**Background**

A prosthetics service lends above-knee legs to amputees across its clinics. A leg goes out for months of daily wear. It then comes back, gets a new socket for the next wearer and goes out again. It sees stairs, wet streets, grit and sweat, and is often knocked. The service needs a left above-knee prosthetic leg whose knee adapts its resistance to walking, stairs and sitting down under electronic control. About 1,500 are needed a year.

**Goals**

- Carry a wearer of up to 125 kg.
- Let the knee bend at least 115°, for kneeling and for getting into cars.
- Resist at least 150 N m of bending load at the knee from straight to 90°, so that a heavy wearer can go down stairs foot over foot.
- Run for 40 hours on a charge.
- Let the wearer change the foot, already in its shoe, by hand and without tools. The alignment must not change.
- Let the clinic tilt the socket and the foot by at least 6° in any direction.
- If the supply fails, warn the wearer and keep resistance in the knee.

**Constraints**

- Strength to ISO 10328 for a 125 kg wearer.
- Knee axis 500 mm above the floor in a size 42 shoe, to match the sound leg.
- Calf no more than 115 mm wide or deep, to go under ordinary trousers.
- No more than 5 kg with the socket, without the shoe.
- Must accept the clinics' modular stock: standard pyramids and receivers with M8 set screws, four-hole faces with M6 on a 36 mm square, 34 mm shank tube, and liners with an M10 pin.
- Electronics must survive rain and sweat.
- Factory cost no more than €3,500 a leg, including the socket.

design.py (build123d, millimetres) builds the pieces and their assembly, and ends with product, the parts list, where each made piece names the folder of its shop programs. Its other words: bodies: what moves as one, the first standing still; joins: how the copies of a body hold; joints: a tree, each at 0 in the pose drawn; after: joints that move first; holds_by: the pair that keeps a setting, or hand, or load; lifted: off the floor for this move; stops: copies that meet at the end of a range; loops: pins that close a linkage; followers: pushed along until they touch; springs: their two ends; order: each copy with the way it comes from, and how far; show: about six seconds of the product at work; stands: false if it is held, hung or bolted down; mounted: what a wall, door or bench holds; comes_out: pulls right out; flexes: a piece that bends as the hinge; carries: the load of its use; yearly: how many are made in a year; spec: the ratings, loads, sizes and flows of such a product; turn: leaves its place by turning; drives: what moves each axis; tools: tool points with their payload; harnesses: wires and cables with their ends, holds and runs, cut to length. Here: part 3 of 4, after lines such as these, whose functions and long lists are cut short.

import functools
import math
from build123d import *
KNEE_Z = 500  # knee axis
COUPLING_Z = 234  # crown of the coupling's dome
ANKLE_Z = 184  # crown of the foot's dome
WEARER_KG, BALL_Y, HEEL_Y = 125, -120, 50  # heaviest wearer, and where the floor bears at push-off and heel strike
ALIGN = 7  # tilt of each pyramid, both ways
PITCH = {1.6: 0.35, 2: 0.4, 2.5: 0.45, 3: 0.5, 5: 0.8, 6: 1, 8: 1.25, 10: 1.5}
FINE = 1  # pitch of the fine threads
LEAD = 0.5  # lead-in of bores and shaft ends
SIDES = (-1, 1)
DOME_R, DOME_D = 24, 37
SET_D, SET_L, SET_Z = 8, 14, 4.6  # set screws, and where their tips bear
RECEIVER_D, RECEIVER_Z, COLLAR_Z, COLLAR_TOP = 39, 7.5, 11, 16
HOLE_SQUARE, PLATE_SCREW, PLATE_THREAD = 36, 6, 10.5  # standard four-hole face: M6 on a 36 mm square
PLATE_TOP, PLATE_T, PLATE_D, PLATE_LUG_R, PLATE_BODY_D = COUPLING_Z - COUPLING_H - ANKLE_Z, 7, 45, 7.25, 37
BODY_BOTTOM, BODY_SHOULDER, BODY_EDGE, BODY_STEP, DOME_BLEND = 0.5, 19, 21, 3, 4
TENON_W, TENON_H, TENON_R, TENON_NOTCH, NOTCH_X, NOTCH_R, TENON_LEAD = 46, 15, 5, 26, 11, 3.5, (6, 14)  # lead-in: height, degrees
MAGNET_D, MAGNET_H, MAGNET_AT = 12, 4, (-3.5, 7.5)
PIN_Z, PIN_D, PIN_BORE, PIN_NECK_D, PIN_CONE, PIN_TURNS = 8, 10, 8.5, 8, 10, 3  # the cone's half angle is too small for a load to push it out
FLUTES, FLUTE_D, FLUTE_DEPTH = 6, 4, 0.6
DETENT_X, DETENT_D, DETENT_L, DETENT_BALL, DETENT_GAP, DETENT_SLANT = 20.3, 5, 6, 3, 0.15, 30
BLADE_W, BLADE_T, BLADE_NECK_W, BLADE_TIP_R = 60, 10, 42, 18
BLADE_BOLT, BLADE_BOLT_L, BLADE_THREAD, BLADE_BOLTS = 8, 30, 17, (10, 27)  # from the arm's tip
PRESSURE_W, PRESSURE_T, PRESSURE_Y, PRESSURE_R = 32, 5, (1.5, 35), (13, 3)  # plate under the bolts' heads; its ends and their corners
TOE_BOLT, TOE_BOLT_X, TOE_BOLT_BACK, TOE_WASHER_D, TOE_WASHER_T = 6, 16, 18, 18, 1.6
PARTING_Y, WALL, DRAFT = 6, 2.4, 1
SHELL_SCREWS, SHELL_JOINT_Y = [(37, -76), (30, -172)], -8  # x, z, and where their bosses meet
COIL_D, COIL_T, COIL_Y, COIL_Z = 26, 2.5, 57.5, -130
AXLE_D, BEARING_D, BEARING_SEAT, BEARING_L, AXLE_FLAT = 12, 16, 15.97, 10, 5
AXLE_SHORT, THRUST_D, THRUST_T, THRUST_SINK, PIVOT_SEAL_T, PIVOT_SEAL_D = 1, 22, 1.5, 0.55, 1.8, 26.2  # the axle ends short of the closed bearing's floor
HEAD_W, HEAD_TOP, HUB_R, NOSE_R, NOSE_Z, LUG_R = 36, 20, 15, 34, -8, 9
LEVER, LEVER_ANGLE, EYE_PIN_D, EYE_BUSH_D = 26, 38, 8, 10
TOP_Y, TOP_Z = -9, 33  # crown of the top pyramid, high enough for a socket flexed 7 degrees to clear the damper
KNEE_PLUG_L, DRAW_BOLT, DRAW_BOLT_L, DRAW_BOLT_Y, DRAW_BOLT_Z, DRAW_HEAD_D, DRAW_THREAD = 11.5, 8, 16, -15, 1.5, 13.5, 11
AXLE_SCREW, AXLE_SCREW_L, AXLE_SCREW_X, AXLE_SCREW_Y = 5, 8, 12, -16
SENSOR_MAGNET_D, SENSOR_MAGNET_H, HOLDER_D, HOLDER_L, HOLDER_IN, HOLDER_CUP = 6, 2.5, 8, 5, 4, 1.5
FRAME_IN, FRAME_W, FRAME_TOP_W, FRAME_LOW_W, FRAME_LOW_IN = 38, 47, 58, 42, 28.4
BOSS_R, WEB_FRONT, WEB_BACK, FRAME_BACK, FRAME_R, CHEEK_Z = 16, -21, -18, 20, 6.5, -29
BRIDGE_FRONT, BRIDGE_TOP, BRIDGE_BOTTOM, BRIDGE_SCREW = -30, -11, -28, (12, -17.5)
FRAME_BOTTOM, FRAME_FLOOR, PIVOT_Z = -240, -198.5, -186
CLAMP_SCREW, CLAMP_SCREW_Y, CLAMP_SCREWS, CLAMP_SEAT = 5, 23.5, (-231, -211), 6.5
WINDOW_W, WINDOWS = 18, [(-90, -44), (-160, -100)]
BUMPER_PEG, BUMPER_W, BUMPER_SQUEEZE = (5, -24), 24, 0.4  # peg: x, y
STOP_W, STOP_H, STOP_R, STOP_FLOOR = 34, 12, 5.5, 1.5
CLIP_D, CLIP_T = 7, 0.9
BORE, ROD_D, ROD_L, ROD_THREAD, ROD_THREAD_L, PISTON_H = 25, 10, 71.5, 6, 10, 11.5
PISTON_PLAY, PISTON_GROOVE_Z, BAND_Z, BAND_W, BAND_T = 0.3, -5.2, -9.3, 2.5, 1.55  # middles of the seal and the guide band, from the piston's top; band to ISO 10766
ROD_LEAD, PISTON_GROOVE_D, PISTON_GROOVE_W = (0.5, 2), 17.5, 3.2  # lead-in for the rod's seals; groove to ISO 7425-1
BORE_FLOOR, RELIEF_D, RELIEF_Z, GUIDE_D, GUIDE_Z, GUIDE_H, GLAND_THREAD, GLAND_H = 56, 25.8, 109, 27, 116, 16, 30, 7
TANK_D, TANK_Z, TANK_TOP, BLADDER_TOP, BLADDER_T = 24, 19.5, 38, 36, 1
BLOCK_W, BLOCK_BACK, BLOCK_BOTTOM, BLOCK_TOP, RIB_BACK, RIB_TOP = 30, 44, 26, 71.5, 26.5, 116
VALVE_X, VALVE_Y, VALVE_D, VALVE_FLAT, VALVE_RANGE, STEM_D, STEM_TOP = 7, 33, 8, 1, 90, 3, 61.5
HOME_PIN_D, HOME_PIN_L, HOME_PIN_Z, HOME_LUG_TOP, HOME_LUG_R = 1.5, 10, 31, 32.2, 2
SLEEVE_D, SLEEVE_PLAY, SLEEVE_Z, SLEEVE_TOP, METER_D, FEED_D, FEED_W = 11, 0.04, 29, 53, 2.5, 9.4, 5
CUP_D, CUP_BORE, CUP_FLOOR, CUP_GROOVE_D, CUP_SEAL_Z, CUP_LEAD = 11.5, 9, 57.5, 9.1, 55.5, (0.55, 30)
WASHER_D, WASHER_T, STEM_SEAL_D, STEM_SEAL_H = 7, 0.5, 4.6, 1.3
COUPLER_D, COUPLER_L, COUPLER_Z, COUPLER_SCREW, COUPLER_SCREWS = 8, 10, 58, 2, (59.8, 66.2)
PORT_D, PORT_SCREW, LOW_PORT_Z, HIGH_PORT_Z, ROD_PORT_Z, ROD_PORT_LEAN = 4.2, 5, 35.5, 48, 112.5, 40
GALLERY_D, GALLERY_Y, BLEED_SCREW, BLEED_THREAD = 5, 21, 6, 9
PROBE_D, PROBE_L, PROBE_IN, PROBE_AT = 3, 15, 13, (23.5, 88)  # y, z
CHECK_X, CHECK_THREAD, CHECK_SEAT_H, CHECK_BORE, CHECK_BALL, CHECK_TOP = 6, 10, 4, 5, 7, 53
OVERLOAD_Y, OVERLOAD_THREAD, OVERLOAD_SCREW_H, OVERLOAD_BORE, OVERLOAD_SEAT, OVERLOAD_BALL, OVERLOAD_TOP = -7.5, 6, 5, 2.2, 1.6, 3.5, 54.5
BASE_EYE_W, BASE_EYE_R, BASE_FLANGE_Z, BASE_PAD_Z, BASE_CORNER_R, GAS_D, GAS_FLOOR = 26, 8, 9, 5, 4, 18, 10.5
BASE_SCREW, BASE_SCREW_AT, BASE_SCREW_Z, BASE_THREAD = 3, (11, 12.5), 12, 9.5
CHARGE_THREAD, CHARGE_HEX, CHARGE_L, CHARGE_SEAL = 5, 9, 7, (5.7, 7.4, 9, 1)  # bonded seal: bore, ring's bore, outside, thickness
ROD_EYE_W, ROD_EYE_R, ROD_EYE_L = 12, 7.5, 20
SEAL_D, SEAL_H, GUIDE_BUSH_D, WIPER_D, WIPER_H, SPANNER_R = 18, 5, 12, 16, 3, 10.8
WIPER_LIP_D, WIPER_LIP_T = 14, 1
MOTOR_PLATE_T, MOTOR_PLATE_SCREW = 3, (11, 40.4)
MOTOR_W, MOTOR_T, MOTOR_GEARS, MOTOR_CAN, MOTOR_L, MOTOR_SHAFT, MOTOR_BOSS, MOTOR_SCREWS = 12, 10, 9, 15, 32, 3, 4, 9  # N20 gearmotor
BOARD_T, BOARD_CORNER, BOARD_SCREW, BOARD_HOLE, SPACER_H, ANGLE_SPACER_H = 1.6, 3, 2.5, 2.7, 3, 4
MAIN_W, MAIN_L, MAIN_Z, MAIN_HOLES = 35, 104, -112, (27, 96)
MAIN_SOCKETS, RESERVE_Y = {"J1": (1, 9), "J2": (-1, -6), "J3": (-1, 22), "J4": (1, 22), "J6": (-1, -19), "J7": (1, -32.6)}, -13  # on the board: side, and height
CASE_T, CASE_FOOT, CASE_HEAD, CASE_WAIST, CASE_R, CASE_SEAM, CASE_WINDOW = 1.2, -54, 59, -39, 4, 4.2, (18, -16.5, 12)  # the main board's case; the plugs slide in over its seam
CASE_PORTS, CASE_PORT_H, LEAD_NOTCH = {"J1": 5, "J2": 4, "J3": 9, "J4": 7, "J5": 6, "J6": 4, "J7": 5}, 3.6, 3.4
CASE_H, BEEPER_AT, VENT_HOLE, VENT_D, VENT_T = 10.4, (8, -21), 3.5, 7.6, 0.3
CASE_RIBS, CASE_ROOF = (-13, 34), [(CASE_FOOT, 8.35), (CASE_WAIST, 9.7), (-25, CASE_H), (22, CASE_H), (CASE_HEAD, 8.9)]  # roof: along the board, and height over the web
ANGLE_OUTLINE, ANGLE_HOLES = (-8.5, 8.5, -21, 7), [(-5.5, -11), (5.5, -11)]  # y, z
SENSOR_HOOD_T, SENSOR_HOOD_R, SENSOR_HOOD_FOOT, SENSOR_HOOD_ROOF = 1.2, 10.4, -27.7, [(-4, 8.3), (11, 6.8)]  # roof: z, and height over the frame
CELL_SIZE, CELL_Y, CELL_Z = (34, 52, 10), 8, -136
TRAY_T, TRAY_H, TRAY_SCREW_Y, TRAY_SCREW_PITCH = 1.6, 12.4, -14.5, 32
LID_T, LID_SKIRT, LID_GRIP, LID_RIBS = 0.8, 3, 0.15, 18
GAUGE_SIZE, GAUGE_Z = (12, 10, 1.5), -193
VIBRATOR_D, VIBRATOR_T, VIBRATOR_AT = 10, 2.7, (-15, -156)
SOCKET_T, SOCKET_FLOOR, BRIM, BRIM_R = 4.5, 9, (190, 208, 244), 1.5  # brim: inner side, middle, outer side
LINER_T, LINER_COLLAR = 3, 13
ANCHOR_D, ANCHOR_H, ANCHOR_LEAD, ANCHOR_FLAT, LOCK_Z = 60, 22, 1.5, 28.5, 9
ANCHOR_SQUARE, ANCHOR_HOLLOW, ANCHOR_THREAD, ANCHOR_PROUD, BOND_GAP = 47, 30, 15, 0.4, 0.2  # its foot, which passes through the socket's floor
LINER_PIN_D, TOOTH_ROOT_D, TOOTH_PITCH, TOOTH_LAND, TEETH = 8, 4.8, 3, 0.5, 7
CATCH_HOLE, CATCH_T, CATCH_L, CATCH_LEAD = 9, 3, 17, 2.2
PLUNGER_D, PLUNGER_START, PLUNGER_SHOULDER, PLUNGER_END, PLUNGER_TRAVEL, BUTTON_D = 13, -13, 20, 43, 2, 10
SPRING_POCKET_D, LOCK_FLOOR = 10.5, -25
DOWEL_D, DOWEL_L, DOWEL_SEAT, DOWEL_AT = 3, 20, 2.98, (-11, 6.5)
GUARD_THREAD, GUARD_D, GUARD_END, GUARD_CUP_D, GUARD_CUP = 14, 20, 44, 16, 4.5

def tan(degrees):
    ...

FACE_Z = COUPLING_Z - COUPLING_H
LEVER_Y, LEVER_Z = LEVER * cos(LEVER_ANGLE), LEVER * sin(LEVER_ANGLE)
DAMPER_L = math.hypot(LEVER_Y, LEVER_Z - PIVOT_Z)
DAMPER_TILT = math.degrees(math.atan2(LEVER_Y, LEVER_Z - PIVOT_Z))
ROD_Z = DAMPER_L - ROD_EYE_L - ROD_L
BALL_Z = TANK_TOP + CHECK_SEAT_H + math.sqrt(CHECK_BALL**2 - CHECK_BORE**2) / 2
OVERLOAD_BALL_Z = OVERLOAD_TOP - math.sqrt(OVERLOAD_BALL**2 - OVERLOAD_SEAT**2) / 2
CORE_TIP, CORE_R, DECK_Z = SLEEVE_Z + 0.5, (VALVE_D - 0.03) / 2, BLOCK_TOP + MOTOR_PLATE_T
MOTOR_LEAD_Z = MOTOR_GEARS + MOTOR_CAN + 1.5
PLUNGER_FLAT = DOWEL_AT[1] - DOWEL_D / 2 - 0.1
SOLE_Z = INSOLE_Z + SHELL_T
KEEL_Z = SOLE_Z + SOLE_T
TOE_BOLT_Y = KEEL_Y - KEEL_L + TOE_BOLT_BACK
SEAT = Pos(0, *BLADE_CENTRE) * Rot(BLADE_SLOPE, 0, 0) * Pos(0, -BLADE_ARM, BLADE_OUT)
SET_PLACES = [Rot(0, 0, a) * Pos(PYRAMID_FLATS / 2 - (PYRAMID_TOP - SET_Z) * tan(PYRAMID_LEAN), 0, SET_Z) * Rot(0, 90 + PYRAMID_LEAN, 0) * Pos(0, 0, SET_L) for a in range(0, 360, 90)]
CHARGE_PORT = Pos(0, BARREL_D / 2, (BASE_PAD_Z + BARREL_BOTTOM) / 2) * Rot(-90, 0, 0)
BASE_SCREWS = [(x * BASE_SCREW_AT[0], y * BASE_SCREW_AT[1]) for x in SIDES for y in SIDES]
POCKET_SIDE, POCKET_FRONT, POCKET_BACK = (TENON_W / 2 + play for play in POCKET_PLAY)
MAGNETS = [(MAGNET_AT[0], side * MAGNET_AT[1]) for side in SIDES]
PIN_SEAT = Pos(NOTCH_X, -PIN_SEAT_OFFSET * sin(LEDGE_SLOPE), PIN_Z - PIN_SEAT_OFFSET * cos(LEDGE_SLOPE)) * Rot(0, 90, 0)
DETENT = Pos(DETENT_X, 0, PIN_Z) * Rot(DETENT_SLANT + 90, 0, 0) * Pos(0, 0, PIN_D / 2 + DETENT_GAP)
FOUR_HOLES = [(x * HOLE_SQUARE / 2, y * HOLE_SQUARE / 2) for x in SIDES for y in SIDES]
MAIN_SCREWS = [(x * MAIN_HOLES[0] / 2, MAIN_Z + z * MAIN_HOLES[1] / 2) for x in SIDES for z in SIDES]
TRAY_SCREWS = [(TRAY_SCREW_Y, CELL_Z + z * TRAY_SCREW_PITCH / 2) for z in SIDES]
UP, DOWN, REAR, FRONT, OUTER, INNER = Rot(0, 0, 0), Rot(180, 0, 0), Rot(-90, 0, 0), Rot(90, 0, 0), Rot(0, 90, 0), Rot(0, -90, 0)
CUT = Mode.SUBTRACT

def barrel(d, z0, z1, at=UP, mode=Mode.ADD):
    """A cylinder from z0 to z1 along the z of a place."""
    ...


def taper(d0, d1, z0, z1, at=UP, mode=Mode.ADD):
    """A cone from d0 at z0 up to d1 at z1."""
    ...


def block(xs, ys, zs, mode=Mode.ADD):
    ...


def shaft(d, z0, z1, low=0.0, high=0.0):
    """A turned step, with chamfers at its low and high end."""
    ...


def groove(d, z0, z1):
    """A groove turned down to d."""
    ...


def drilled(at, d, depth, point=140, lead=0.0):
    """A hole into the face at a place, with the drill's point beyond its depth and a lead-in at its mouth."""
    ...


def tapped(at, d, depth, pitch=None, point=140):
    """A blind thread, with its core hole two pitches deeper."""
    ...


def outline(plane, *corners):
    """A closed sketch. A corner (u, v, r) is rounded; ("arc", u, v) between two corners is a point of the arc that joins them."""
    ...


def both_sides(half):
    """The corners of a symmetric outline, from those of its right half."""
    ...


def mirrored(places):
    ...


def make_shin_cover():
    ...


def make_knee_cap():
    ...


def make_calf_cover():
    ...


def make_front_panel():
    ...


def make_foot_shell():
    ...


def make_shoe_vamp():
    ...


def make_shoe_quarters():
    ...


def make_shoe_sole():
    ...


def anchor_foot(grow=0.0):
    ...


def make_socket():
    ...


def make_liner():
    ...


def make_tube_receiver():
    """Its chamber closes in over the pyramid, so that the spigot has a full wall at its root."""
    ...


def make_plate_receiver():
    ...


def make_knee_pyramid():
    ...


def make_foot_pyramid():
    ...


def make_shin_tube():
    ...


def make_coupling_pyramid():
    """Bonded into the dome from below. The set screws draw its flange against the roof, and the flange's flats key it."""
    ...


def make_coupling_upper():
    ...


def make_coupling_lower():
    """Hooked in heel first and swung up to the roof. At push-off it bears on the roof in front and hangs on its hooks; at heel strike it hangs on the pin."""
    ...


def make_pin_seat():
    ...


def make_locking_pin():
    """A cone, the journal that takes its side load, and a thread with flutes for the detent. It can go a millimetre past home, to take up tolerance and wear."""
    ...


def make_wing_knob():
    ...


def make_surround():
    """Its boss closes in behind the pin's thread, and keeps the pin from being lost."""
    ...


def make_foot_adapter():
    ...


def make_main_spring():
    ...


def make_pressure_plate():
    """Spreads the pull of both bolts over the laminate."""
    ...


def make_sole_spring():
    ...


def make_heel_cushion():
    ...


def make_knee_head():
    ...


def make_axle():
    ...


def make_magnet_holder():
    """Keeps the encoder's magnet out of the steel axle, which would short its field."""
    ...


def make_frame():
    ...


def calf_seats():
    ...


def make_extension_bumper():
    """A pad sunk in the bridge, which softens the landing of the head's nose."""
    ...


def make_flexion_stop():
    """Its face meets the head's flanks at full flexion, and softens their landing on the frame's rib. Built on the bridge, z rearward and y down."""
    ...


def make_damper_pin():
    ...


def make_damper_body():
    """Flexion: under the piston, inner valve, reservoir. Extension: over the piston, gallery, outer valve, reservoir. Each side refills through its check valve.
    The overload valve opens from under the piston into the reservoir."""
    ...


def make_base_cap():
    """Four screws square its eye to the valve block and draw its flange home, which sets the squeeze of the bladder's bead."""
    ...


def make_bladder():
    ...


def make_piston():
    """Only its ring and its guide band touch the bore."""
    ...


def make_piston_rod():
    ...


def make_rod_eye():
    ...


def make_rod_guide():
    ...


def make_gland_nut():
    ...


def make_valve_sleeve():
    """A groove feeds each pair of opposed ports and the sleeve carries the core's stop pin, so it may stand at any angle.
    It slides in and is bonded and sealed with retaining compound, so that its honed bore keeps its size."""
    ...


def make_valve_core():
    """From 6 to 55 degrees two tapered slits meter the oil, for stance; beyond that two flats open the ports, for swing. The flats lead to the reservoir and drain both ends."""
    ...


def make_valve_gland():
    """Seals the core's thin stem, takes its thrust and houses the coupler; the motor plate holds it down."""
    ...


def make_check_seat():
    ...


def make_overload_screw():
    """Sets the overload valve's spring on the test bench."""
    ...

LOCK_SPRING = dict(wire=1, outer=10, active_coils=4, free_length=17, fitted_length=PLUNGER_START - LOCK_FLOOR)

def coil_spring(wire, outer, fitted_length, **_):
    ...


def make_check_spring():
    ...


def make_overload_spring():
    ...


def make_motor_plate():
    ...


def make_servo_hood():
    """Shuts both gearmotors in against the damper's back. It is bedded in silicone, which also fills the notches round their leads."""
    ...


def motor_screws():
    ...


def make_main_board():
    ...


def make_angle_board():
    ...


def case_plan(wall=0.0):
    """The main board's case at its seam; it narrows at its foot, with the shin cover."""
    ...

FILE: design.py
def case_ports():
    """A notch in the lid's wall behind each plug."""
    places = {ref: Pos(side * MAIN_W / 2, y, CASE_SEAM) * Rot(0, 0, 90 * side) for ref, (side, y) in MAIN_SOCKETS.items()} | {"J5": Pos(0, MAIN_L / 2, CASE_SEAM) * Rot(0, 0, 180)}
    return [Solid.extrude(outline(Plane.XZ, *both_sides([(w / 2 + 0.2, 0), (w / 2, CASE_PORT_H, 1.5)])).face(), (0, -9, 0)).moved(places[ref]) for ref, w in CASE_PORTS.items()]


def board_tray_forms():
    outer, room = (Solid.extrude_taper(case_plan(wall).face(), (0, 0, wall - CASE_SEAM), DRAFT) for wall in (0, CASE_T))
    seats = [Plane((x, z - MAIN_Z, 0)) for x, z in MAIN_SCREWS]
    window = Solid.extrude(outline(Plane.XY, *both_sides([(CASE_WINDOW[0] / 2, RESERVE_Y + y, 2) for y in CASE_WINDOW[1:]])).face(), (0, 0, 2 * CASE_T))
    return outer, room.cut(*(Solid.make_cone(2.6, 2.5, SPACER_H, seat) for seat in seats)).fuse(window, *(Solid.make_cylinder(BOARD_HOLE / 2, CASE_SEAM, seat) for seat in seats))


def board_lid_forms():
    forms = []
    for wall in (0, CASE_T):
        roof = outline(Plane.YZ.offset(-FRAME_W), (CASE_FOOT, 0), *((y, z - wall) for y, z in CASE_ROOF), (CASE_HEAD, 0))
        forms.append((Solid.extrude_taper(case_plan(wall).face(), (0, 0, 2 * CASE_SEAM), 3 * DRAFT) & Solid.extrude(roof.face(), (2 * FRAME_W, 0, 0))).solid())
    return forms[0], forms[1].fuse(*case_ports(), Solid.make_cone(VENT_HOLE / 2 + 0.2, VENT_HOLE / 2, CASE_H - CASE_SEAM, Plane((*BEEPER_AT, CASE_SEAM))))


def lid_ribs():
    """Each reaches past the seam, with a lead-in."""
    wall, top = FRAME_W / 2 - CASE_T, CASE_SEAM + 5.3
    corners = [(wall + 0.4, top), (wall + 0.4, CASE_SEAM), (wall - 0.15, CASE_SEAM), (wall - 0.5, CASE_SEAM - 1.5), (wall - 2, CASE_SEAM - 1.5), (wall - 2.2, top)]
    return [Solid.extrude(outline(Plane.XZ.offset(CASE_T / 2 - y), *((side * x, z) for x, z in corners)).face(), (0, CASE_T, 0)) for y in CASE_RIBS for side in SIDES]


def make_board_tray():
    """Bedded in silicone on the frame's web, which closes the window for the reserve capacitor. The board's screws pass through its four bosses."""
    outer, room = board_tray_forms()
    with BuildPart() as tray:
        add(outer)
        add(room, mode=CUT)
    return tray.part


def make_board_lid():
    """Shuts the board and all its plugs in. Four ribs locate it in the tray; a bead of silicone closes the seam and the notches round the leads.
    A membrane over the beeper lets sound and air through, but no water."""
    outer, room = board_lid_forms()
    with BuildPart() as lid:
        add(outer)
        add(room, mode=CUT)
        add(lid_ribs())
    return lid.part


def sensor_hood_forms():
    forms = []
    (knee, high), (top, low) = SENSOR_HOOD_ROOF
    for wall in (0, SENSOR_HOOD_T):
        half, foot = SENSOR_HOOD_R - wall, SENSOR_HOOD_FOOT + wall
        plan = outline(Plane.XY, *both_sides([(half, foot, 5 - wall), (half, half, 7 - wall)]))
        roof = outline(Plane.YZ.offset(-top), (foot - 1, 0), (foot - 1, high - wall), (knee, high - wall, 20), (top, low - wall), (top, 0))
        body = (Solid.extrude_taper(plan.face(), (0, 0, high + 1), DRAFT) & Solid.extrude(roof.face(), (2 * top, 0, 0))).solid()
        rim = [edge for edge in body.edges() if edge.bounding_box().min.Z > 1 and abs(edge.center().X) + abs(edge.center().Y - knee) > 2]
        forms.append(body.fillet(SENSOR_HOOD_T + 0.4 - wall, rim))
    notch = outline(Plane.XZ.offset(-SENSOR_HOOD_FOOT + 1), *both_sides([(LEAD_NOTCH / 2 + 0.1, 0), (LEAD_NOTCH / 2, ANGLE_SPACER_H, 1.5)]))
    return forms[0], forms[1].fuse(Solid.extrude(notch.face(), (0, 3, 0)))


def make_sensor_hood():
    """Shuts in the angle board, its plug and the open bearing, and glazes the lamp. It is bedded in silicone, which also fills the notch under it round the lead."""
    outer, room = sensor_hood_forms()
    with BuildPart() as hood:
        add(outer)
        add(room, mode=CUT)
    return hood.part


def make_battery_tray():
    w, h = CELL_SIZE[0] + 1, CELL_SIZE[1] + 1
    with BuildPart() as tray:
        with BuildSketch():
            RectangleRounded(w + 2 * TRAY_T, h + 2 * TRAY_T, 1 + TRAY_T)
        extrude(amount=TRAY_H, taper=DRAFT)
        with BuildSketch():
            with Locations(*((y - CELL_Y + 2, z - CELL_Z) for y, z in TRAY_SCREWS)):
                SlotOverall(12, 8)
        extrude(amount=TRAY_T, taper=DRAFT)
        with BuildSketch(Plane.XY.offset(TRAY_H)):
            RectangleRounded(w + 0.2, h + 0.2, 1)
        extrude(amount=TRAY_T - TRAY_H, taper=DRAFT, mode=CUT)
        extrude(outline(Plane.XZ, *both_sides([(3.5, TRAY_T + 2.5, 1), (4, TRAY_H)])), h, dir=(0, 1, 0), mode=CUT)  # way for the leads
        for y, z in TRAY_SCREWS:
            barrel(3.4, 0, TRAY_T, Pos(y - CELL_Y, z - CELL_Z), CUT)
    return tray.part


def make_battery_lid():
    """A soft cap that is stretched over the tray and holds the cell down with two ribs. The tray's notch is filled with silicone round the leads."""
    rim, gap = TRAY_T - TRAY_H * tan(DRAFT) - LID_GRIP, TRAY_H - TRAY_T - CELL_SIZE[2]
    with BuildPart() as lid:
        for wall, mode in ((LID_T, Mode.ADD), (0, CUT)):
            with BuildSketch(Plane.XY.offset(wall)):
                RectangleRounded(*(size + 1 + 2 * (rim + wall) for size in CELL_SIZE[:2]), 1 + rim + wall)
            extrude(amount=-LID_SKIRT - wall, taper=-DRAFT, mode=mode)
        with BuildSketch():
            with GridLocations(LID_RIBS, 0, 2, 1):
                SlotOverall(CELL_SIZE[1] - 12, LID_T, rotation=90)
        extrude(amount=-gap)
    return lid.part


# Socket lock

def make_anchor():
    """Bonded into the socket's wall; its square foot passes through the floor, so that the receiver is screwed to it metal on metal.
    Its upper bore is longer than a tooth of the liner's pin, so that it always guides a crest."""
    cross = Pos(0, 0, LOCK_Z) * OUTER
    with BuildPart() as anchor:
        shaft(ANCHOR_D, 0, ANCHOR_H, high=1)
        extrude(anchor_foot(), -SOCKET_FLOOR)
        chamfer(anchor.faces().sort_by(Axis.Z)[0].edges(), 0.3)
        barrel(ANCHOR_HOLLOW, -SOCKET_FLOOR, 0, mode=CUT)
        drilled(Pos(0, 0, ANCHOR_H), LINER_PIN_D + 0.2, ANCHOR_H, lead=ANCHOR_LEAD)
        for x, y in FOUR_HOLES:
            tapped(Pos(x, y, -SOCKET_FLOOR) * DOWN, PLATE_SCREW, ANCHOR_THREAD)
        block((ANCHOR_FLAT, ANCHOR_D), (-ANCHOR_D, ANCHOR_D), (0, ANCHOR_H), CUT)
        barrel(SPRING_POCKET_D, LOCK_FLOOR, 0, cross, CUT)
        barrel(PLUNGER_D, PLUNGER_START - PLUNGER_TRAVEL, ANCHOR_FLAT, cross, CUT)
        barrel(GUARD_THREAD, PLUNGER_SHOULDER - 1.5, ANCHOR_FLAT, cross, CUT)
        barrel(DOWEL_SEAT, 0, ANCHOR_H, Pos(*DOWEL_AT), CUT)
    return anchor.part


def make_lock_plunger():
    """Its blade is the pawl on the liner's pin; pressing its button frees the pin. A flat runs along the dowel and keeps the blade level."""
    with BuildPart() as plunger:
        shaft(PLUNGER_D - 0.15, PLUNGER_START, PLUNGER_SHOULDER, 0.3, 0.3)
        shaft(BUTTON_D - 0.2, PLUNGER_SHOULDER, PLUNGER_END, high=1)
        for side in SIDES:
            block((side * CATCH_T / 2, side * PLUNGER_D), (-PLUNGER_D, PLUNGER_D), (PLUNGER_TRAVEL - CATCH_L / 2, PLUNGER_TRAVEL + CATCH_L / 2), CUT)
        drilled(Pos(-CATCH_T / 2, 0, PLUNGER_TRAVEL) * INNER, CATCH_HOLE, CATCH_T, lead=CATCH_LEAD)
        block((-PLUNGER_D, PLUNGER_D), (PLUNGER_FLAT, PLUNGER_D), (PLUNGER_START, PLUNGER_TRAVEL - CATCH_L / 2), CUT)
    return plunger.part


def make_lock_guard():
    """Screwed in through the socket's wall, it keeps the plunger in and stands round its button."""
    with BuildPart() as guard:
        shaft(GUARD_THREAD, PLUNGER_SHOULDER, ANCHOR_FLAT, low=0.7)
        groove(GUARD_THREAD - 1.4, ANCHOR_FLAT - 1.5, ANCHOR_FLAT)
        shaft(GUARD_D, ANCHOR_FLAT, GUARD_END, high=LEAD)  # knurled
        barrel(BUTTON_D, PLUNGER_SHOULDER, GUARD_END, mode=CUT)
        drilled(Pos(0, 0, GUARD_END), GUARD_CUP_D, GUARD_CUP, 180, LEAD)
    return guard.part


def make_lock_spring():
    return coil_spring(**LOCK_SPRING)


# Bought parts

def ring(bore, outside, height):
    with BuildPart() as part:
        barrel(outside, 0, height)
        barrel(bore, 0, height, mode=CUT)
    return part.part


def slug(d, height, edge=0.2):
    with BuildPart() as part:
        shaft(d, 0, height, edge, edge)
    return part.part


def screw(d, length, head, key, top):
    """A screw from the outline of its head, with a hexagon socket."""
    tip = min(0.12 * d, 0.6)
    with BuildPart() as part:
        revolve(outline(Plane.XZ, (0, -length), (d / 2 - tip, -length), (d / 2, tip - length), *head, (0, top)), Axis.Z)
        with BuildSketch(Plane.XY.offset(top)):
            RegularPolygon(key / 2, 6, major_radius=False)
        extrude(amount=-0.6 * key, mode=CUT)
    return part.part


def set_screw(d, length):
    return screw(d, length, [(d / 2, 0)], d / 2, 0)


def cap_screw(d, length):
    head, key = {2.5: (4.5, 2), 3: (5.5, 2.5), 5: (8.5, 4), 8: (13, 6)}[d]
    return screw(d, length, [(d / 2, 0), (head / 2, 0), (head / 2, 0.9 * d), (head / 2 - 0.08 * d, d)], key, d)

def button_screw(d, length):
    head, high, key = {2.5: (4.7, 1.3, 1.5), 2.9: (5.5, 2.4, 2), 3: (5.7, 1.65, 2), 5: (9.5, 2.75, 3), 6: (10.5, 3.3, 4)}[d]
    return screw(d, length, [(d / 2, 0), (head / 2, 0), (head / 2, 0.15 * high), ("arc", 0.4 * head, 0.65 * high), (0.22 * head, high)], key, high)


def countersunk_screw(d, length):
    head, key = {1.6: (3, 0.9), 6: (13.4, 4)}[d]
    return screw(d, length, [(d / 2, (d - head) / 2), (head / 2, 0)], key, 0)


def make_blade_bolt():
    with BuildPart() as bolt:
        with BuildSketch():
            RegularPolygon(6.5, 6, major_radius=False)
        extrude(amount=5.3)
        shaft(BLADE_BOLT, -BLADE_BOLT_L, 0, low=0.6)
    return bolt.part


def make_toe_nut():
    with BuildPart() as nut:
        with BuildSketch():
            RegularPolygon(5, 6, major_radius=False)
        extrude(amount=5.2)
        taper(9.4, 8, 5.2, 7)
        barrel(TOE_BOLT, 0, 7, mode=CUT)
    return nut.part


def make_e_clip():
    with BuildPart() as clip:
        barrel(2 * CLIP_D, 0, CLIP_T)
        barrel(CLIP_D, 0, CLIP_T, mode=CUT)
        block((-2.9, 2.9), (-CLIP_D, 0), (0, CLIP_T), CUT)
    return clip.part


def o_ring(bore, cord):
    with BuildPart() as part:
        Torus((bore + cord) / 2, cord / 2)
    return part.part


def make_piston_ring():
    """Its stepped cut opens to pass over the piston, and the oil presses it shut."""
    height = PISTON_GROOVE_W - 0.1
    with BuildPart() as part:
        add(ring(BORE - 3, BORE - 0.02, height))
        for xs, zs in (((-2.1, -1.9), (0, height / 2)), ((-2.1, 2.1), (height / 2 - 0.03, height / 2 + 0.03)), ((1.9, 2.1), (height / 2, height))):
            block(xs, (-BORE, 0), zs, CUT)
    return part.part


def make_guide_band():
    with BuildPart() as band:
        add(ring(BORE - 2 * BAND_T, BORE - 0.05, BAND_W))
        block((-0.5, 0.5), (0, BORE), (0, BAND_W), CUT)
    return band.part


def ball(d):
    with BuildPart() as part:
        Sphere(d / 2)
    return part.part


def make_detent_body():
    with BuildPart() as body:
        shaft(DETENT_D, 0, DETENT_L, 0.4, 0.4)
        barrel(DETENT_BALL - 0.06, 0, 0.2, mode=CUT)  # rolled in, keeps the ball
        barrel(DETENT_BALL + 0.1, 0.2, DETENT_L - 1, mode=CUT)
        block((-DETENT_D, DETENT_D), (-0.4, 0.4), (DETENT_L - 0.7, DETENT_L), CUT)
    return body.part


def make_flanged_bush():
    with BuildPart() as bush:
        barrel(15, 0, 1)
        barrel(EYE_BUSH_D, -8.5, 0)
        barrel(EYE_PIN_D, -8.5, 1, mode=CUT)
    return bush.part


def lip_seal(outside, height):
    """A U-cup on the piston rod, its lips toward z."""
    r, w = ROD_D / 2, (outside - ROD_D) / 2
    corners = [(0.5, 0.55), (0.3, 1), (0.12, 1), (-0.11, 0.82), (0.05, 0.4), (0.05, 0), (0.98, 0), (0.98, 0.4), (1.11, 0.82), (0.88, 1), (0.7, 1)]
    with BuildPart() as seal:
        revolve(outline(Plane.XZ, *((r + u * w, v * height) for u, v in corners)), Axis.Z)
    return seal.part


def make_bearing_cup(closed=False):
    with BuildPart() as cup:
        shaft(BEARING_D, 0, BEARING_L, 0.3, 0.3)
        barrel(BEARING_D - 1, 0.5, BEARING_L - 0.5, mode=CUT)
        barrel(AXLE_D + 0.6, 0, BEARING_L - closed, mode=CUT)
    return cup.part


def make_bearing_needles():
    with BuildPart() as needles:
        barrel(AXLE_D + 2.2, 0.6, BEARING_L - 0.6)
        barrel(AXLE_D + 0.9, 0, BEARING_L, mode=CUT)
        with Locations((0, 0, BEARING_L / 2)), PolarLocations(AXLE_D / 2 + 0.75, 22):
            Cylinder(0.74, BEARING_L - 3)
    return needles.part


def make_valve_motor():
    end = -MOTOR_GEARS - MOTOR_CAN
    across = (-MOTOR_W / 2, MOTOR_W / 2), (-MOTOR_T / 2, MOTOR_T / 2)
    with BuildPart() as motor:
        barrel(MOTOR_W, end, -MOTOR_GEARS)
        block(*across, (end, 0), Mode.INTERSECT)
        block(*across, (-MOTOR_GEARS, 0))
        barrel(MOTOR_BOSS, 0, 0.8)
        barrel(MOTOR_SHAFT + 0.06, -4.6, 1, mode=CUT)
        for side in SIDES:
            barrel(1.6, -3, 0, Pos(side * MOTOR_SCREWS / 2, 0), CUT)
        barrel(5, end - 1, end)
        block(*across, (end - 2, end - 1))  # encoder board
        barrel(4, -MOTOR_L, end - 2)  # encoder magnet
    return motor.part


def make_motor_shaft():
    with BuildPart() as part:
        barrel(MOTOR_SHAFT, -4.5, 10)
        block((-2, 2), (1, 2), (1, 10), CUT)
    return part.part


def make_coupler():
    """A slit coupling, which is stiff in twist and gives to offset and tilt."""
    with BuildPart() as coupler:
        shaft(COUPLER_D, COUPLER_Z, COUPLER_Z + COUPLER_L, 0.2, 0.2)
        barrel(MOTOR_SHAFT + 0.02, COUPLER_Z, COUPLER_Z + COUPLER_L, mode=CUT)
        for k in range(4):
            with Locations(Rot(0, 0, 90 * k) * Pos(0, 0, COUPLER_Z + COUPLER_L / 2 + 0.7 * (k - 1.5))):
                block((-2, COUPLER_D), (-COUPLER_D, COUPLER_D), (-0.15, 0.15), CUT)
        for z in COUPLER_SCREWS:
            barrel(COUPLER_SCREW, 0, COUPLER_D, Pos(0, 0, z) * FRONT, CUT)
    return coupler.part


def make_charging_valve():
    with BuildPart() as valve:
        with BuildSketch():
            RegularPolygon(CHARGE_HEX / 2, 6, major_radius=False)
        extrude(amount=3)
        shaft(6, 3, 7, high=LEAD)  # sealing cap
        shaft(CHARGE_THREAD, -CHARGE_L, 0, low=0.6)
    return valve.part


def make_bonded_seal():
    """A steel ring with a rubber lip in its bore, as it lies when squeezed."""
    bore, lip, outside, t = CHARGE_SEAL
    with BuildPart() as seal:
        revolve(outline(Plane.XZ, (outside / 2, 0), (outside / 2, t), (lip / 2, t), (lip / 2, 0.8 * t), (bore / 2, t), (bore / 2, 0), (lip / 2, 0.2 * t), (lip / 2, 0)), Axis.Z)
    return seal.part


def make_gauge():
    with BuildPart() as gauge:
        with BuildSketch():
            RectangleRounded(*GAUGE_SIZE[:2], 1)
        extrude(amount=GAUGE_SIZE[2])
    return gauge.part


def make_cell():
    with BuildPart() as cell:
        Box(*CELL_SIZE, align=(Align.CENTER, Align.CENTER, Align.MIN))
        fillet(cell.edges().filter_by(Axis.Y), 2)
    return cell.part


def make_liner_pin():
    """Its teeth ride the pawl aside on the way in, and catch under it."""
    catch, flank = LOCK_Z - CATCH_T / 2 - 0.1, (LINER_PIN_D - TOOTH_ROOT_D) / 2
    with BuildPart() as pin:
        shaft(TOOTH_ROOT_D, catch - TEETH * TOOTH_PITCH - 1, ANCHOR_H, low=1)
        for k in range(TEETH):
            shaft(LINER_PIN_D, catch - k * TOOTH_PITCH - TOOTH_LAND - flank, catch - k * TOOTH_PITCH, flank, 0.15)
        shaft(LINER_PIN_D, catch + TOOTH_PITCH - TOOTH_LAND - flank, ANCHOR_H, low=flank)
        shaft(10, ANCHOR_H, ANCHOR_H + 8, high=0.6)
        barrel(LINER_COLLAR, ANCHOR_H + 0.2, ANCHOR_H + 1)
    return pin.part


# Places in the product
KNEE = Pos(0, 0, KNEE_Z)
TOP = KNEE * Pos(0, TOP_Y, TOP_Z)
COUPLING, FACE, ANKLE = Pos(0, 0, COUPLING_Z), Pos(0, 0, FACE_Z), Pos(0, 0, ANKLE_Z)
THIGH = TOP * Pos(0, 0, PLATE_TOP)
ANCHOR = THIGH * Pos(0, 0, SOCKET_FLOOR)
LOCK = ANCHOR * Pos(0, 0, LOCK_Z) * OUTER
PIN = FACE * Pos(0, 0, PIN_Z) * OUTER * Rot(0, 0, 90)
DAMPER = KNEE * Pos(0, 0, PIVOT_Z) * Rot(-DAMPER_TILT, 0, 0)
VALVES = [DAMPER * Pos(side * VALVE_X, VALVE_Y) for side in SIDES]
VALVE_NAMES = ("flexion valve", "extension valve")
PROBE = DAMPER * Pos(PROBE_IN - PROBE_L - BLOCK_W / 2, *PROBE_AT) * OUTER
HOLDER = KNEE * INNER * Pos(0, 0, FRAME_TOP_W / 2 - HOLDER_IN)
OVERLOAD = DAMPER * Pos(0, OVERLOAD_Y)
MOTOR_SEAT = Pos(0, 0, DECK_Z) * Rot(0, 180, 0)
MOTORS = [VALVES[0] * MOTOR_SEAT, VALVES[1] * Rot(0, 0, 180) * MOTOR_SEAT]
SIDEWAYS = Location(Plane.YZ)
CASE = KNEE * Pos(0, WEB_FRONT, MAIN_Z) * FRONT
MAIN_BOARD = CASE * Pos(0, 0, SPACER_H)
ANGLE_BOARD = KNEE * Pos(-FRAME_TOP_W / 2 - ANGLE_SPACER_H - BOARD_T, 0, 0) * SIDEWAYS
TRAY = KNEE * Pos(FRAME_W / 2, CELL_Y, CELL_Z) * SIDEWAYS
COIL = KNEE * Pos(0, COIL_Y, COIL_Z) * FRONT
GAUGE = KNEE * Pos(0, WEB_FRONT, GAUGE_Z) * FRONT
VIBRATOR = KNEE * Pos(-FRAME_W / 2, *VIBRATOR_AT) * INNER

if __name__ == "__main__":
    plate_receiver, adjuster, plate_screw, long_screw = make_plate_receiver(), set_screw(SET_D, SET_L), countersunk_screw(PLATE_SCREW, 16), countersunk_screw(PLATE_SCREW, 25)
    needles, thrust_washer, pivot_seal = make_bearing_needles(), ring(AXLE_D + 0.2, THRUST_D, THRUST_T), o_ring(THRUST_D, PIVOT_SEAL_T)
    sleeve, core, check_seat, check_spring, check_ball = make_valve_sleeve(), make_valve_core(), make_check_seat(), make_check_spring(), ball(CHECK_BALL)
    motor, motor_shaft, flanged_bush, magnet = make_valve_motor(), make_motor_shaft(), make_flanged_bush(), slug(MAGNET_D, MAGNET_H)
    valve_gland, coupler = make_valve_gland(), make_coupler()
    board_screw, cover_screw, shell_screw = button_screw(BOARD_SCREW, 8), button_screw(3, 8), button_screw(2.9, 9.5)
    board_seats = [KNEE * Pos(x, WEB_FRONT, z) * FRONT for x, z in MAIN_SCREWS]
    angle_seats = [KNEE * Pos(-FRAME_TOP_W / 2, y, z) * INNER for y, z in ANGLE_HOLES]
    ports = [DAMPER * Pos(side * VALVE_X, BLOCK_BACK, z) * REAR for z in (LOW_PORT_Z, HIGH_PORT_Z) for side in SIDES]
    bleed = DAMPER * Pos(VALVE_X, GALLERY_Y, RIB_TOP)
    assembly = Compound(children=[
        THIGH * make_socket(),  # Socket-1
        THIGH * make_liner(),  # Liner-1
        ANCHOR * make_liner_pin(),  # Liner pin-1
        ANCHOR * make_anchor(),  # Anchor-1
        LOCK * make_lock_plunger(),  # Lock plunger-1
        LOCK * Pos(0, 0, LOCK_FLOOR) * make_lock_spring(),  # Lock spring-1
        LOCK * make_lock_guard(),  # Lock guard-1
        ANCHOR * Pos(*DOWEL_AT, 1) * slug(DOWEL_D, DOWEL_L),  # Lock dowel-1
        *[place * plate_receiver for place in (TOP, ANKLE)],  # Four-hole receiver
        *[TOP * Pos(x, y, PLATE_TOP - PLATE_T) * DOWN * countersunk_screw(PLATE_SCREW, 20) for x, y in FOUR_HOLES],  # Socket screw
        *[ANKLE * Pos(x, y, PLATE_TOP - PLATE_T) * DOWN * plate_screw for x, y in FOUR_HOLES],  # Plate screw
        *[place * seat * adjuster for place in (TOP, COUPLING, ANKLE) for seat in SET_PLACES],  # Set screw
        TOP * make_knee_pyramid(),  # Knee pyramid-1
        KNEE * Pos(0, DRAW_BOLT_Y, DRAW_BOLT_Z) * DOWN * cap_screw(DRAW_BOLT, DRAW_BOLT_L),  # Pyramid bolt-1
        KNEE * make_knee_head(),  # Knee head-1
        KNEE * INNER * make_axle(),  # Axle-1
        KNEE * FRONT * Pos(AXLE_SCREW_X, 0, AXLE_FLAT + AXLE_SCREW_L) * set_screw(AXLE_SCREW, AXLE_SCREW_L),  # Axle screw-1
        HOLDER * make_magnet_holder(),  # Magnet holder-1
        HOLDER * Pos(0, 0, HOLDER_L - HOLDER_CUP) * slug(SENSOR_MAGNET_D, SENSOR_MAGNET_H),  # Sensor magnet-1
        KNEE * Pos(-HEAD_W / 2, LEVER_Y, LEVER_Z) * OUTER * slug(EYE_PIN_D + 0.01, HEAD_W, LEAD),  # Lever pin-1
        KNEE * make_frame(),  # Frame-1
        KNEE * INNER * Pos(0, 0, FRAME_IN / 2) * make_bearing_cup(),  # Bearing cup-1
        KNEE * INNER * Pos(0, 0, FRAME_IN / 2) * needles,  # Bearing needles-1
        KNEE * OUTER * Pos(0, 0, FRAME_IN / 2) * make_bearing_cup(closed=True),  # Closed bearing cup-1
        KNEE * OUTER * Pos(0, 0, FRAME_IN / 2) * needles,  # Closed bearing needles-1
        *[KNEE * way * Pos(0, 0, HEAD_W / 2 - THRUST_SINK) * thrust_washer for way in (INNER, OUTER)],  # Thrust washer
        *[KNEE * way * Pos(0, 0, (HEAD_W / 2 - THRUST_SINK + FRAME_IN / 2) / 2) * pivot_seal for way in (INNER, OUTER)],  # Pivot seal
        KNEE * Pos(0, BUMPER_PEG[1], BRIDGE_TOP) * make_extension_bumper(),  # Extension bumper-1
        KNEE * Pos(0, WEB_BACK, BRIDGE_SCREW[1]) * REAR * make_flexion_stop(),  # Flexion stop-1
        *[KNEE * Pos(x, WEB_BACK + STOP_FLOOR, z) * REAR * button_screw(3, 5) for x, z in mirrored([BRIDGE_SCREW])],  # Stop screw
        *[KNEE * Pos(CLAMP_SEAT, CLAMP_SCREW_Y, z) * OUTER * cap_screw(CLAMP_SCREW, 16) for z in CLAMP_SCREWS],  # Clamp screw
        KNEE * Pos(0, 0, PIVOT_Z) * OUTER * make_damper_pin(),  # Damper pin-1
        *[KNEE * Pos(0, 0, PIVOT_Z) * way * Pos(0, 0, FRAME_LOW_W / 2 + 0.1) * make_e_clip() for way in (INNER, OUTER)],  # E-clip
        DAMPER * make_damper_body(),  # Damper body-1
        DAMPER * make_base_cap(),  # Base cap-1
        *[DAMPER * way * Pos(0, 0, BASE_EYE_W / 2) * flanged_bush for way in (INNER, OUTER)],  # Base bush
        *[DAMPER * Pos(x, y, BASE_SCREW_Z) * DOWN * cap_screw(BASE_SCREW, 12) for x, y in BASE_SCREWS],  # Base screw
        DAMPER * CHARGE_PORT * make_bonded_seal(),  # Filler seal-1
        DAMPER * CHARGE_PORT * Pos(0, 0, CHARGE_SEAL[3]) * make_charging_valve(),  # Gas filler-1
        DAMPER * make_bladder(),  # Bladder-1
        OVERLOAD * Pos(0, 0, OVERLOAD_BALL_Z) * ball(OVERLOAD_BALL),  # Overload ball-1
        OVERLOAD * Pos(0, 0, TANK_TOP + OVERLOAD_SCREW_H) * make_overload_spring(),  # Overload spring-1
        OVERLOAD * Pos(0, 0, TANK_TOP) * make_overload_screw(),  # Overload screw-1
        *[DAMPER * Pos(side * CHECK_X, 0, TANK_TOP) * check_seat for side in SIDES],  # Check seat
        *[DAMPER * Pos(side * CHECK_X, 0, BALL_Z) * check_ball for side in SIDES],  # Check ball
        *[DAMPER * Pos(side * CHECK_X, 0, CHECK_TOP) * DOWN * check_spring for side in SIDES],  # Check spring
        *[place * ring(PORT_SCREW + 0.2, 9, 1) for place in ports],  # Port ring
        *[place * Pos(0, 0, 1) * button_screw(PORT_SCREW, 6) for place in ports],  # Port screw
        bleed * ring(BLEED_SCREW + 0.2, 10, 1),  # Bleed ring-1
        bleed * Pos(0, 0, 1) * button_screw(BLEED_SCREW, 8),  # Bleed screw-1
        PROBE * slug(PROBE_D, PROBE_L),  # Oil thermistor-1
        DAMPER * Pos(0, 0, ROD_Z) * make_piston(),  # Piston-1
        DAMPER * Pos(0, 0, ROD_Z + PISTON_GROOVE_Z) * o_ring(17, 2.65),  # Piston seal-1
        DAMPER * Pos(0, 0, ROD_Z + PISTON_GROOVE_Z - PISTON_GROOVE_W / 2 + 0.1) * make_piston_ring(),  # Piston ring-1
        DAMPER * Pos(0, 0, ROD_Z + BAND_Z - BAND_W / 2) * make_guide_band(),  # Guide band-1
        DAMPER * Pos(0, 0, ROD_Z) * make_piston_rod(),  # Piston rod-1
        DAMPER * Pos(0, 0, DAMPER_L) * make_rod_eye(),  # Rod eye-1
        DAMPER * Pos(-ROD_EYE_W / 2, 0, DAMPER_L) * OUTER * ring(EYE_PIN_D + 0.05, EYE_BUSH_D, ROD_EYE_W),  # Eye bush-1
        DAMPER * Pos(0, 0, GUIDE_Z) * make_rod_guide(),  # Rod guide-1
        DAMPER * Pos(0, 0, GUIDE_Z) * ring(ROD_D + 0.02, GUIDE_BUSH_D, 10),  # Guide bush-1
        DAMPER * Pos(0, 0, GUIDE_Z + 4.3) * o_ring(23.5, 2),  # Guide seal-1
        DAMPER * Pos(0, 0, GUIDE_Z + GUIDE_H) * DOWN * lip_seal(SEAL_D, SEAL_H),  # Rod seal-1
        DAMPER * Pos(0, 0, GUIDE_Z + GUIDE_H) * make_gland_nut(),  # Gland nut-1
        DAMPER * Pos(0, 0, GUIDE_Z + GUIDE_H + GLAND_H - WIPER_LIP_T - WIPER_H) * lip_seal(WIPER_D, WIPER_H),  # Wiper-1
        *[place * sleeve for place in VALVES],  # Valve sleeve
        *[place * core for place in VALVES],  # Valve core
        *[place * Pos(-HOME_PIN_L / 2, 0, HOME_PIN_Z) * OUTER * slug(HOME_PIN_D, HOME_PIN_L, 0.15) for place in VALVES],  # Home pin
        *[place * Pos(0, 0, SLEEVE_TOP) * ring(STEM_D + 0.2, WASHER_D, WASHER_T) for place in VALVES],  # Valve washer
        *[place * valve_gland for place in VALVES],  # Valve gland
        *[place * Pos(0, 0, SLEEVE_TOP + WASHER_T + STEM_SEAL_H - 0.55) * o_ring(STEM_D - 0.2, 1) for place in VALVES],  # Valve seal
        *[place * Pos(0, 0, CUP_SEAL_Z) * o_ring(9, 1.5) for place in VALVES],  # Gland seal
        *[place * coupler for place in VALVES],  # Coupler
        *[place * Pos(0, -tip - 2.5, z) * FRONT * set_screw(COUPLER_SCREW, 2.5) for place in VALVES for tip, z in zip((STEM_D / 2 - 0.01, 1), COUPLER_SCREWS)],  # Coupler screw
        DAMPER * Pos(0, 0, BLOCK_TOP) * make_motor_plate(),  # Motor plate-1
        *[place * motor for place in MOTORS],  # Valve motor
        *[place * Rot(0, 0, 180) * MOTOR_SEAT * motor_shaft for place in VALVES],  # Motor shaft
        *[DAMPER * Pos(0, 0, BLOCK_TOP + 0.05) * place * countersunk_screw(1.6, 5) for place in motor_screws()],  # Motor screw
        *[DAMPER * Pos(x, y, DECK_Z) * cap_screw(2.5, 8) for x, y in mirrored([MOTOR_PLATE_SCREW])],  # Motor plate screw
        DAMPER * Pos(0, 0, DECK_Z) * make_servo_hood(),  # Servo hood-1
        MAIN_BOARD * make_main_board(),  # Main board-1
        ANGLE_BOARD * make_angle_board(),  # Angle board-1
        CASE * make_board_tray(),  # Board tray-1
        CASE * make_board_lid(),  # Board lid-1
        CASE * Pos(*BEEPER_AT, CASE_H) * slug(VENT_D, VENT_T, 0),  # Vent-1
        KNEE * Pos(-FRAME_TOP_W / 2, 0, 0) * SIDEWAYS * Rot(0, 180, 0) * make_sensor_hood(),  # Sensor hood-1
        *[place * Pos(0, 0, SPACER_H + BOARD_T) * board_screw for place in board_seats],  # Board screw
        *[place * ring(BOARD_HOLE, 5, ANGLE_SPACER_H) for place in angle_seats],  # Angle spacer
        *[place * Pos(0, 0, ANGLE_SPACER_H + BOARD_T) * button_screw(BOARD_SCREW, 10) for place in angle_seats],  # Angle screw
        TRAY * make_battery_tray(),  # Battery tray-1
        TRAY * Pos(0, 0, TRAY_T) * make_cell(),  # Cell-1
        TRAY * Pos(0, 0, TRAY_H) * make_battery_lid(),  # Battery lid-1
        *[KNEE * Pos(FRAME_W / 2 + TRAY_T, y, z) * OUTER * button_screw(3, 6) for y, z in TRAY_SCREWS],  # Tray screw
        COIL * slug(COIL_D, COIL_T),  # Charging receiver-1
        VIBRATOR * slug(VIBRATOR_D, VIBRATOR_T),  # Vibrator-1
        GAUGE * make_gauge(),  # Load gauge-1
        KNEE * make_shin_cover(),  # Shin cover-1
        KNEE * make_front_panel(),  # Front panel-1
        KNEE * make_knee_cap(),  # Knee cap-1
        KNEE * make_calf_cover(),  # Calf cover-1
        *[KNEE * place * Pos(0, 0, 2) * cover_screw for place in calf_seats()],  # Cover screw
        *[KNEE * Pos(x, BRIDGE_FRONT - 2, z) * FRONT * cover_screw for x, z in mirrored([BRIDGE_SCREW])],  # Cover screw
        *[KNEE * Pos(x, SHELL_JOINT_Y + 2, z) * REAR * shell_screw for x, z in mirrored(SHELL_SCREWS)],  # Shell screw
        COUPLING * Pos(0, 0, COLLAR_TOP) * make_shin_tube(),  # Shin tube-1
        COUPLING * make_tube_receiver(),  # Tube receiver-1
        FACE * make_coupling_upper(),  # Coupling upper half-1
        FACE * make_surround(),  # Surround-1
        FACE * make_coupling_lower(),  # Coupling lower half-1
        FACE * make_coupling_pyramid(),  # Coupling pyramid-1
        FACE * PIN_SEAT * make_pin_seat(),  # Pin seat-1
        *[FACE * Pos(x, y, TENON_H - 0.1) * DOWN * magnet for x, y in MAGNETS],  # Magnet
        PIN * make_locking_pin(),  # Locking pin-1
        PIN * make_wing_knob(),  # Wing knob-1
        FACE * DETENT * make_detent_body(),  # Detent body-1
        FACE * DETENT * Pos(0, 0, DETENT_BALL / 2 - DETENT_GAP - FLUTE_DEPTH) * ball(DETENT_BALL),  # Detent ball-1
        ANKLE * make_foot_pyramid(),  # Foot pyramid-1
        ANKLE * make_foot_adapter(),  # Foot adapter-1
        make_main_spring(),  # Main spring-1
        SEAT * Pos(0, 0, -BLADE_T - PRESSURE_T) * make_pressure_plate(),  # Pressure plate-1
        *[SEAT * Pos(0, y, -BLADE_T - PRESSURE_T) * DOWN * make_blade_bolt() for y in BLADE_BOLTS],  # Spring bolt
        make_sole_spring(),  # Sole spring-1
        *[Pos(side * TOE_BOLT_X, TOE_BOLT_Y, SOLE_Z) * DOWN * long_screw for side in SIDES],  # Toe screw
        *[Pos(side * TOE_BOLT_X, TOE_BOLT_Y, KEEL_Z + BLADE_T) * ring(TOE_BOLT + 0.4, TOE_WASHER_D, TOE_WASHER_T) for side in SIDES],  # Toe washer
        *[Pos(side * TOE_BOLT_X, TOE_BOLT_Y, KEEL_Z + BLADE_T + TOE_WASHER_T) * make_toe_nut() for side in SIDES],  # Toe nut
        make_heel_cushion(),  # Heel cushion-1
        make_foot_shell(),  # Foot shell-1
        make_shoe_sole(),  # Shoe sole-1
        make_shoe_vamp(),  # Shoe vamp-1
        make_shoe_quarters(),  # Shoe quarters-1
    ])


def point(place, x=0.0, y=0.0, z=0.0):
    return [round(v, 3) for v in (place * Pos(x, y, z)).position]


def way(place, x=0.0, y=0.0, z=1.0):
    return [round(v, 5) for v in (place * Pos(x, y, z)).position - place.position]


def copies(name, *numbers):
    return [f"{name}-{n}" for n in numbers or (1, 2)]


def made(folder, material, finish, **more):
    return {"folder": folder, "material": material, "finish": finish, **more}


def bought(name, material, finish, grams, **more):
    return {"bought": name, "material": material, "finish": finish, "grams": grams, **more}


def stainless(name):
    return {"bought": name, "material": "stainless steel 316", "finish": "stainless steel"}


def alloy_screw(name, finish="zinc steel"):
    """Class 10.9, or 45H for a set screw."""
    return {"bought": name, "material": "alloy steel 42CrMo4", "finish": finish}


def thread(male, d, pitch, start, end):
    return {"male": male, "d": d, "pitch": pitch, "from": start, "to": end}


def along_z(male, d, z0, z1, x=0.0, y=0.0, pitch=FINE):
    return thread(male, d, pitch, [x, y, z0], [x, y, z1])


def put(names, coming_from=None, travel=0, **more):
    step = {"put": [names] if isinstance(names, str) else names, **more}
    return {**step, "from": list(coming_from), "travel": travel} if coming_from else step


def from_sides(name, travel):
    return [put(copy, (side, 0, 0), travel) for copy, side in zip(copies(name), SIDES)]


def group(name, *steps):
    return {"group": name, "steps": list(steps)}


ABOVE, BELOW, BEHIND, AHEAD, OUTSIDE, INSIDE = (0, 0, 1), (0, 0, -1), (0, 1, 0), (0, -1, 0), (1, 0, 0), (-1, 0, 0)
ROD_UP, ROD_DOWN, ROD_BACK, ROD_AHEAD = way(DAMPER), way(DAMPER, z=-1), way(DAMPER, 0, 1, 0), way(DAMPER, 0, -1, 0)
# Each pyramid joint: its place, the body with the receiver, the body it stands on, the body it moves, and the male piece
PYRAMIDS = {"socket pyramid": (TOP, "socket", "socket", "knee head", "Knee pyramid-1"), "coupling pyramid": (COUPLING, "shank", "shank", "coupling", "Coupling pyramid-1"),
            "foot pyramid": (ANKLE, "lower half", "lower half", "ankle", "Foot pyramid-1")}
ADJUSTERS = [(f"{name} screw {side}", f"Set screw-{4 * n + k + 1}", name, place * seat, body) for n, (name, (place, body, *_)) in enumerate(PYRAMIDS.items())
             for k, (side, seat) in enumerate(zip(("outer", "rear", "inner", "front"), SET_PLACES))]
BACK_OFF = 3.2 * 360
HOOK_PIVOT = point(FACE, 0, POCKET_BACK + 1, BODY_BOTTOM)
WEIGHT = round(9.81 * WEARER_KG)


def pyramid_joint(name):
    """A pyramid tilts about its dome's centre once its four set screws are backed off; they square it again as they are tightened.
    Its turn is only the play of the loose joint and no setting"""
    place, _, on, moves, male = PYRAMIDS[name]
    screws = [row for row in ADJUSTERS if row[2] == name]
    return [{"name": name, "type": "ball", "on": on, "moves": moves, "at": point(place, z=-DOME_R), "axis": [0, 0, 1], "range": {"tilt": [-ALIGN, ALIGN], "lean": [-ALIGN, ALIGN], "turn": [-2, 2]},
             "after": {row[0]: BACK_OFF for row in screws}, "holds_by": [screws[0][1], male]},
            *({"name": joint, "type": "screw", "on": body, "moves": joint, "at": point(seat), "axis": way(seat), "pitch": PITCH[SET_D], "range": [0, 360 * 10], "comes_out": True}
              for joint, _, _, seat, body in screws)]


def set_screws(name):
    return [put(copy, way(seat), 16) for _, copy, joint, seat, _ in ADJUSTERS if joint == name]


ADAPTER_STEEL = "stainless steel 420"  # tempered to 32 HRC

DETENT_NAME = "ball spring plunger M5 x 6, short, stainless, ball 3, stroke 0.9, 10 to 18 N"
ALLOY, BLACK, COVER = "aluminium 7075-T6", "#1b1b1f anodised", "#35343a plastic"


def leads(start, end, size, *wires):
    """Wires from pin to like pin, each as net, colour and amps."""
    return [[net, f"{start}.{pin}", f"{end}.{pin}", f"{size} {colour} silicone", amps] for pin, (net, colour, amps) in enumerate(wires, 1)]


def main_socket(ref):
    return {"board": "Main board-1", "ref": ref}


def motor_lead(n, side, ref, valve, probe=False):
    """Round the frame's side, tied to the bar between its windows, and in a loop to the rocking damper; the oil thermistor's wires branch off at the tie."""
    place, x, bar = MOTORS[n - 1], side * (FRAME_W / 2 + 1.4), (WINDOWS[0][0] + WINDOWS[1][1]) / 2
    lead = {"name": f"{VALVE_NAMES[n - 1].capitalize()} lead", "after": "Angle screw-2",
            "ends": {"board": main_socket(ref),
                     "motor": {"on": f"Valve motor-{n}", "by": "lead", "at": point(place, MOTOR_W / 2, 0, -MOTOR_LEAD_Z), "out": way(place, 1, 0, 0), "row": way(place, 0, 1, 0), "pitch": 0.9}},
            "holds": {"tie": {"tie": "Frame-1", "at": point(KNEE, x, 0, bar), "along": BEHIND}},
            "runs": [{"via": ["board", 32, "tie", 64, point(KNEE, side * 33, 27, bar), "motor"], "cover": "twisted"}],
            "wires": leads("board", "motor", "AWG30", (f"{valve}_M1", "red", 0.35), ("+3V3", "blue", 0.01), (f"{valve}_A", "green", 0.001), (f"{valve}_B", "yellow", 0.001),
                           ("GND", "black", 0.01), (f"{valve}_M2", "white", 0.35))}
    if probe:
        lead["ends"]["probe"] = {"on": "Oil thermistor-1", "by": "lead", "at": point(PROBE), "out": INSIDE, "row": ROD_UP, "pitch": 1}
        lead["runs"].append({"via": ["tie", 45, point(KNEE, -28, 22, bar - 8), "probe"], "cover": "twisted"})
        lead["wires"] += [[net, f"board.{6 + pin}", f"probe.{pin}", "AWG30 grey silicone", 0.001] for pin, net in enumerate(("OIL", "GND"), 1)]
    return lead


# Supply rails, all on the main board:
#   +5V   inductive receiver in the calf, by the charging lead, 0.45 A, to the charger, which watches the cell's thermistor
#   VBAT  cell, 3.7 V, by the cell lead and a 1 A fuse
#   VRUN  VBAT behind a diode, backed by 0.22 F; two DRV8837 bridges drive the valve motors (0.35 A stalled) by the valve leads
#   BOOST VRUN (1.8 V or more) stepped up to 3.6 V by a TPS613226A, 0.25 A; a cell over 3.85 V feeds it through a diode instead
#   +3V3  AP2112K from BOOST, 0.12 A at most: controller, inertial unit, radio, beeper; motor encoders and oil thermistor (valve leads); knee encoder and lamp (angle lead);
#         vibrator (its lead, switched by Q1); load gauge (gauge lead) and its converter, which reads the rail as well and so takes the bridge as a ratio.
#         Under the damper's pivot the gauge reads heel and toe load; swing is released only after toe load.
# There is no stop button: on a fault, hot oil or a flat cell the controller warns and sets both valves to the safe resistance, where their gears hold them.
# If the cell, its plug or the fuse opens, the reserve runs controller, motors and beeper for half a second; the valves need 0.15 s.
HARNESSES = [
    motor_lead(1, -1, "J3", "FLEX", probe=True),
    motor_lead(2, 1, "J4", "EXT"),
    {"name": "Angle lead", "after": "Angle screw-2",
     "ends": {"board": main_socket("J5"), "sensor": {"board": "Angle board-1", "ref": "J1"}},
     "runs": [{"via": ["board", 65, point(KNEE, -16, -26, -52), "sensor"], "cover": "twisted"}],
     "wires": leads("board", "sensor", "AWG30", ("SDA", "blue", 0.001), ("SCL", "yellow", 0.001), ("GND", "black", 0.02), ("+3V3", "red", 0.02), ("LAMP", "green", 0.002))},
    {"name": "Cell lead", "after": "Tray screw-2",
     "ends": {"board": main_socket("J1"), "cell": {"on": "Cell-1", "by": "lead", "at": point(TRAY, 0, CELL_SIZE[1] / 2, TRAY_T + CELL_SIZE[2] / 2), "out": ABOVE, "row": BEHIND, "pitch": 1.3}},
     "runs": [{"via": ["board", 48, "cell"], "cover": "twisted"}],
     "wires": leads("board", "cell", "AWG26", ("CELL", "red", 0.8), ("NTC", "yellow", 0.001), ("GND", "black", 0.8))},
    {"name": "Vibrator lead", "after": "Vibrator-1",
     "ends": {"board": main_socket("J6"), "motor": {"on": "Vibrator-1", "by": "lead", "at": point(VIBRATOR, VIBRATOR_D / 2, 0, VIBRATOR_T / 2), "out": ABOVE, "row": BEHIND, "pitch": 1}},
     "runs": [["board", 28, "motor"]],
     "wires": leads("board", "motor", "AWG30", ("+3V3", "red", 0.07), ("VIBRATOR", "blue", 0.07))},
    {"name": "Gauge lead", "after": "Tray screw-2",
     "ends": {"board": main_socket("J7"), "gauge": {"on": "Load gauge-1", "by": "lead", "at": point(GAUGE, GAUGE_SIZE[0] / 2, 0, GAUGE_SIZE[2] - 0.3), "out": OUTSIDE, "row": ABOVE, "pitch": 1}},
     "runs": [{"via": ["board", 66, point(KNEE, 24, -23, -172), "gauge"], "cover": "twisted"}],
     "wires": leads("board", "gauge", "AWG30", ("+3V3", "red", 0.001), ("LOAD_P", "green", 0.001), ("LOAD_N", "white", 0.001), ("GND", "black", 0.001))},
    {"name": "Charging lead", "after": "@calf",
     "ends": {"board": main_socket("J2"), "coil": {"on": "Charging receiver-1", "by": "lead", "at": point(COIL, 1 - COIL_D / 2, 0, COIL_T + 0.6), "out": INSIDE, "row": ABOVE, "pitch": 1.3}},
     "holds": {"tie": {"tie": "Frame-1", "at": point(KNEE, -FRAME_W / 2 - 1.3, 14.5, -118), "along": ABOVE}},
     "runs": [{"via": ["coil", 60, "tie", 55, "board"], "cover": "twisted"}],
     "wires": leads("board", "coil", "AWG26", ("+5V", "red", 0.45), ("GND", "black", 0.45))},
]

product = {
    "name": "Above-knee prosthetic leg with microprocessor-controlled hydraulic knee",
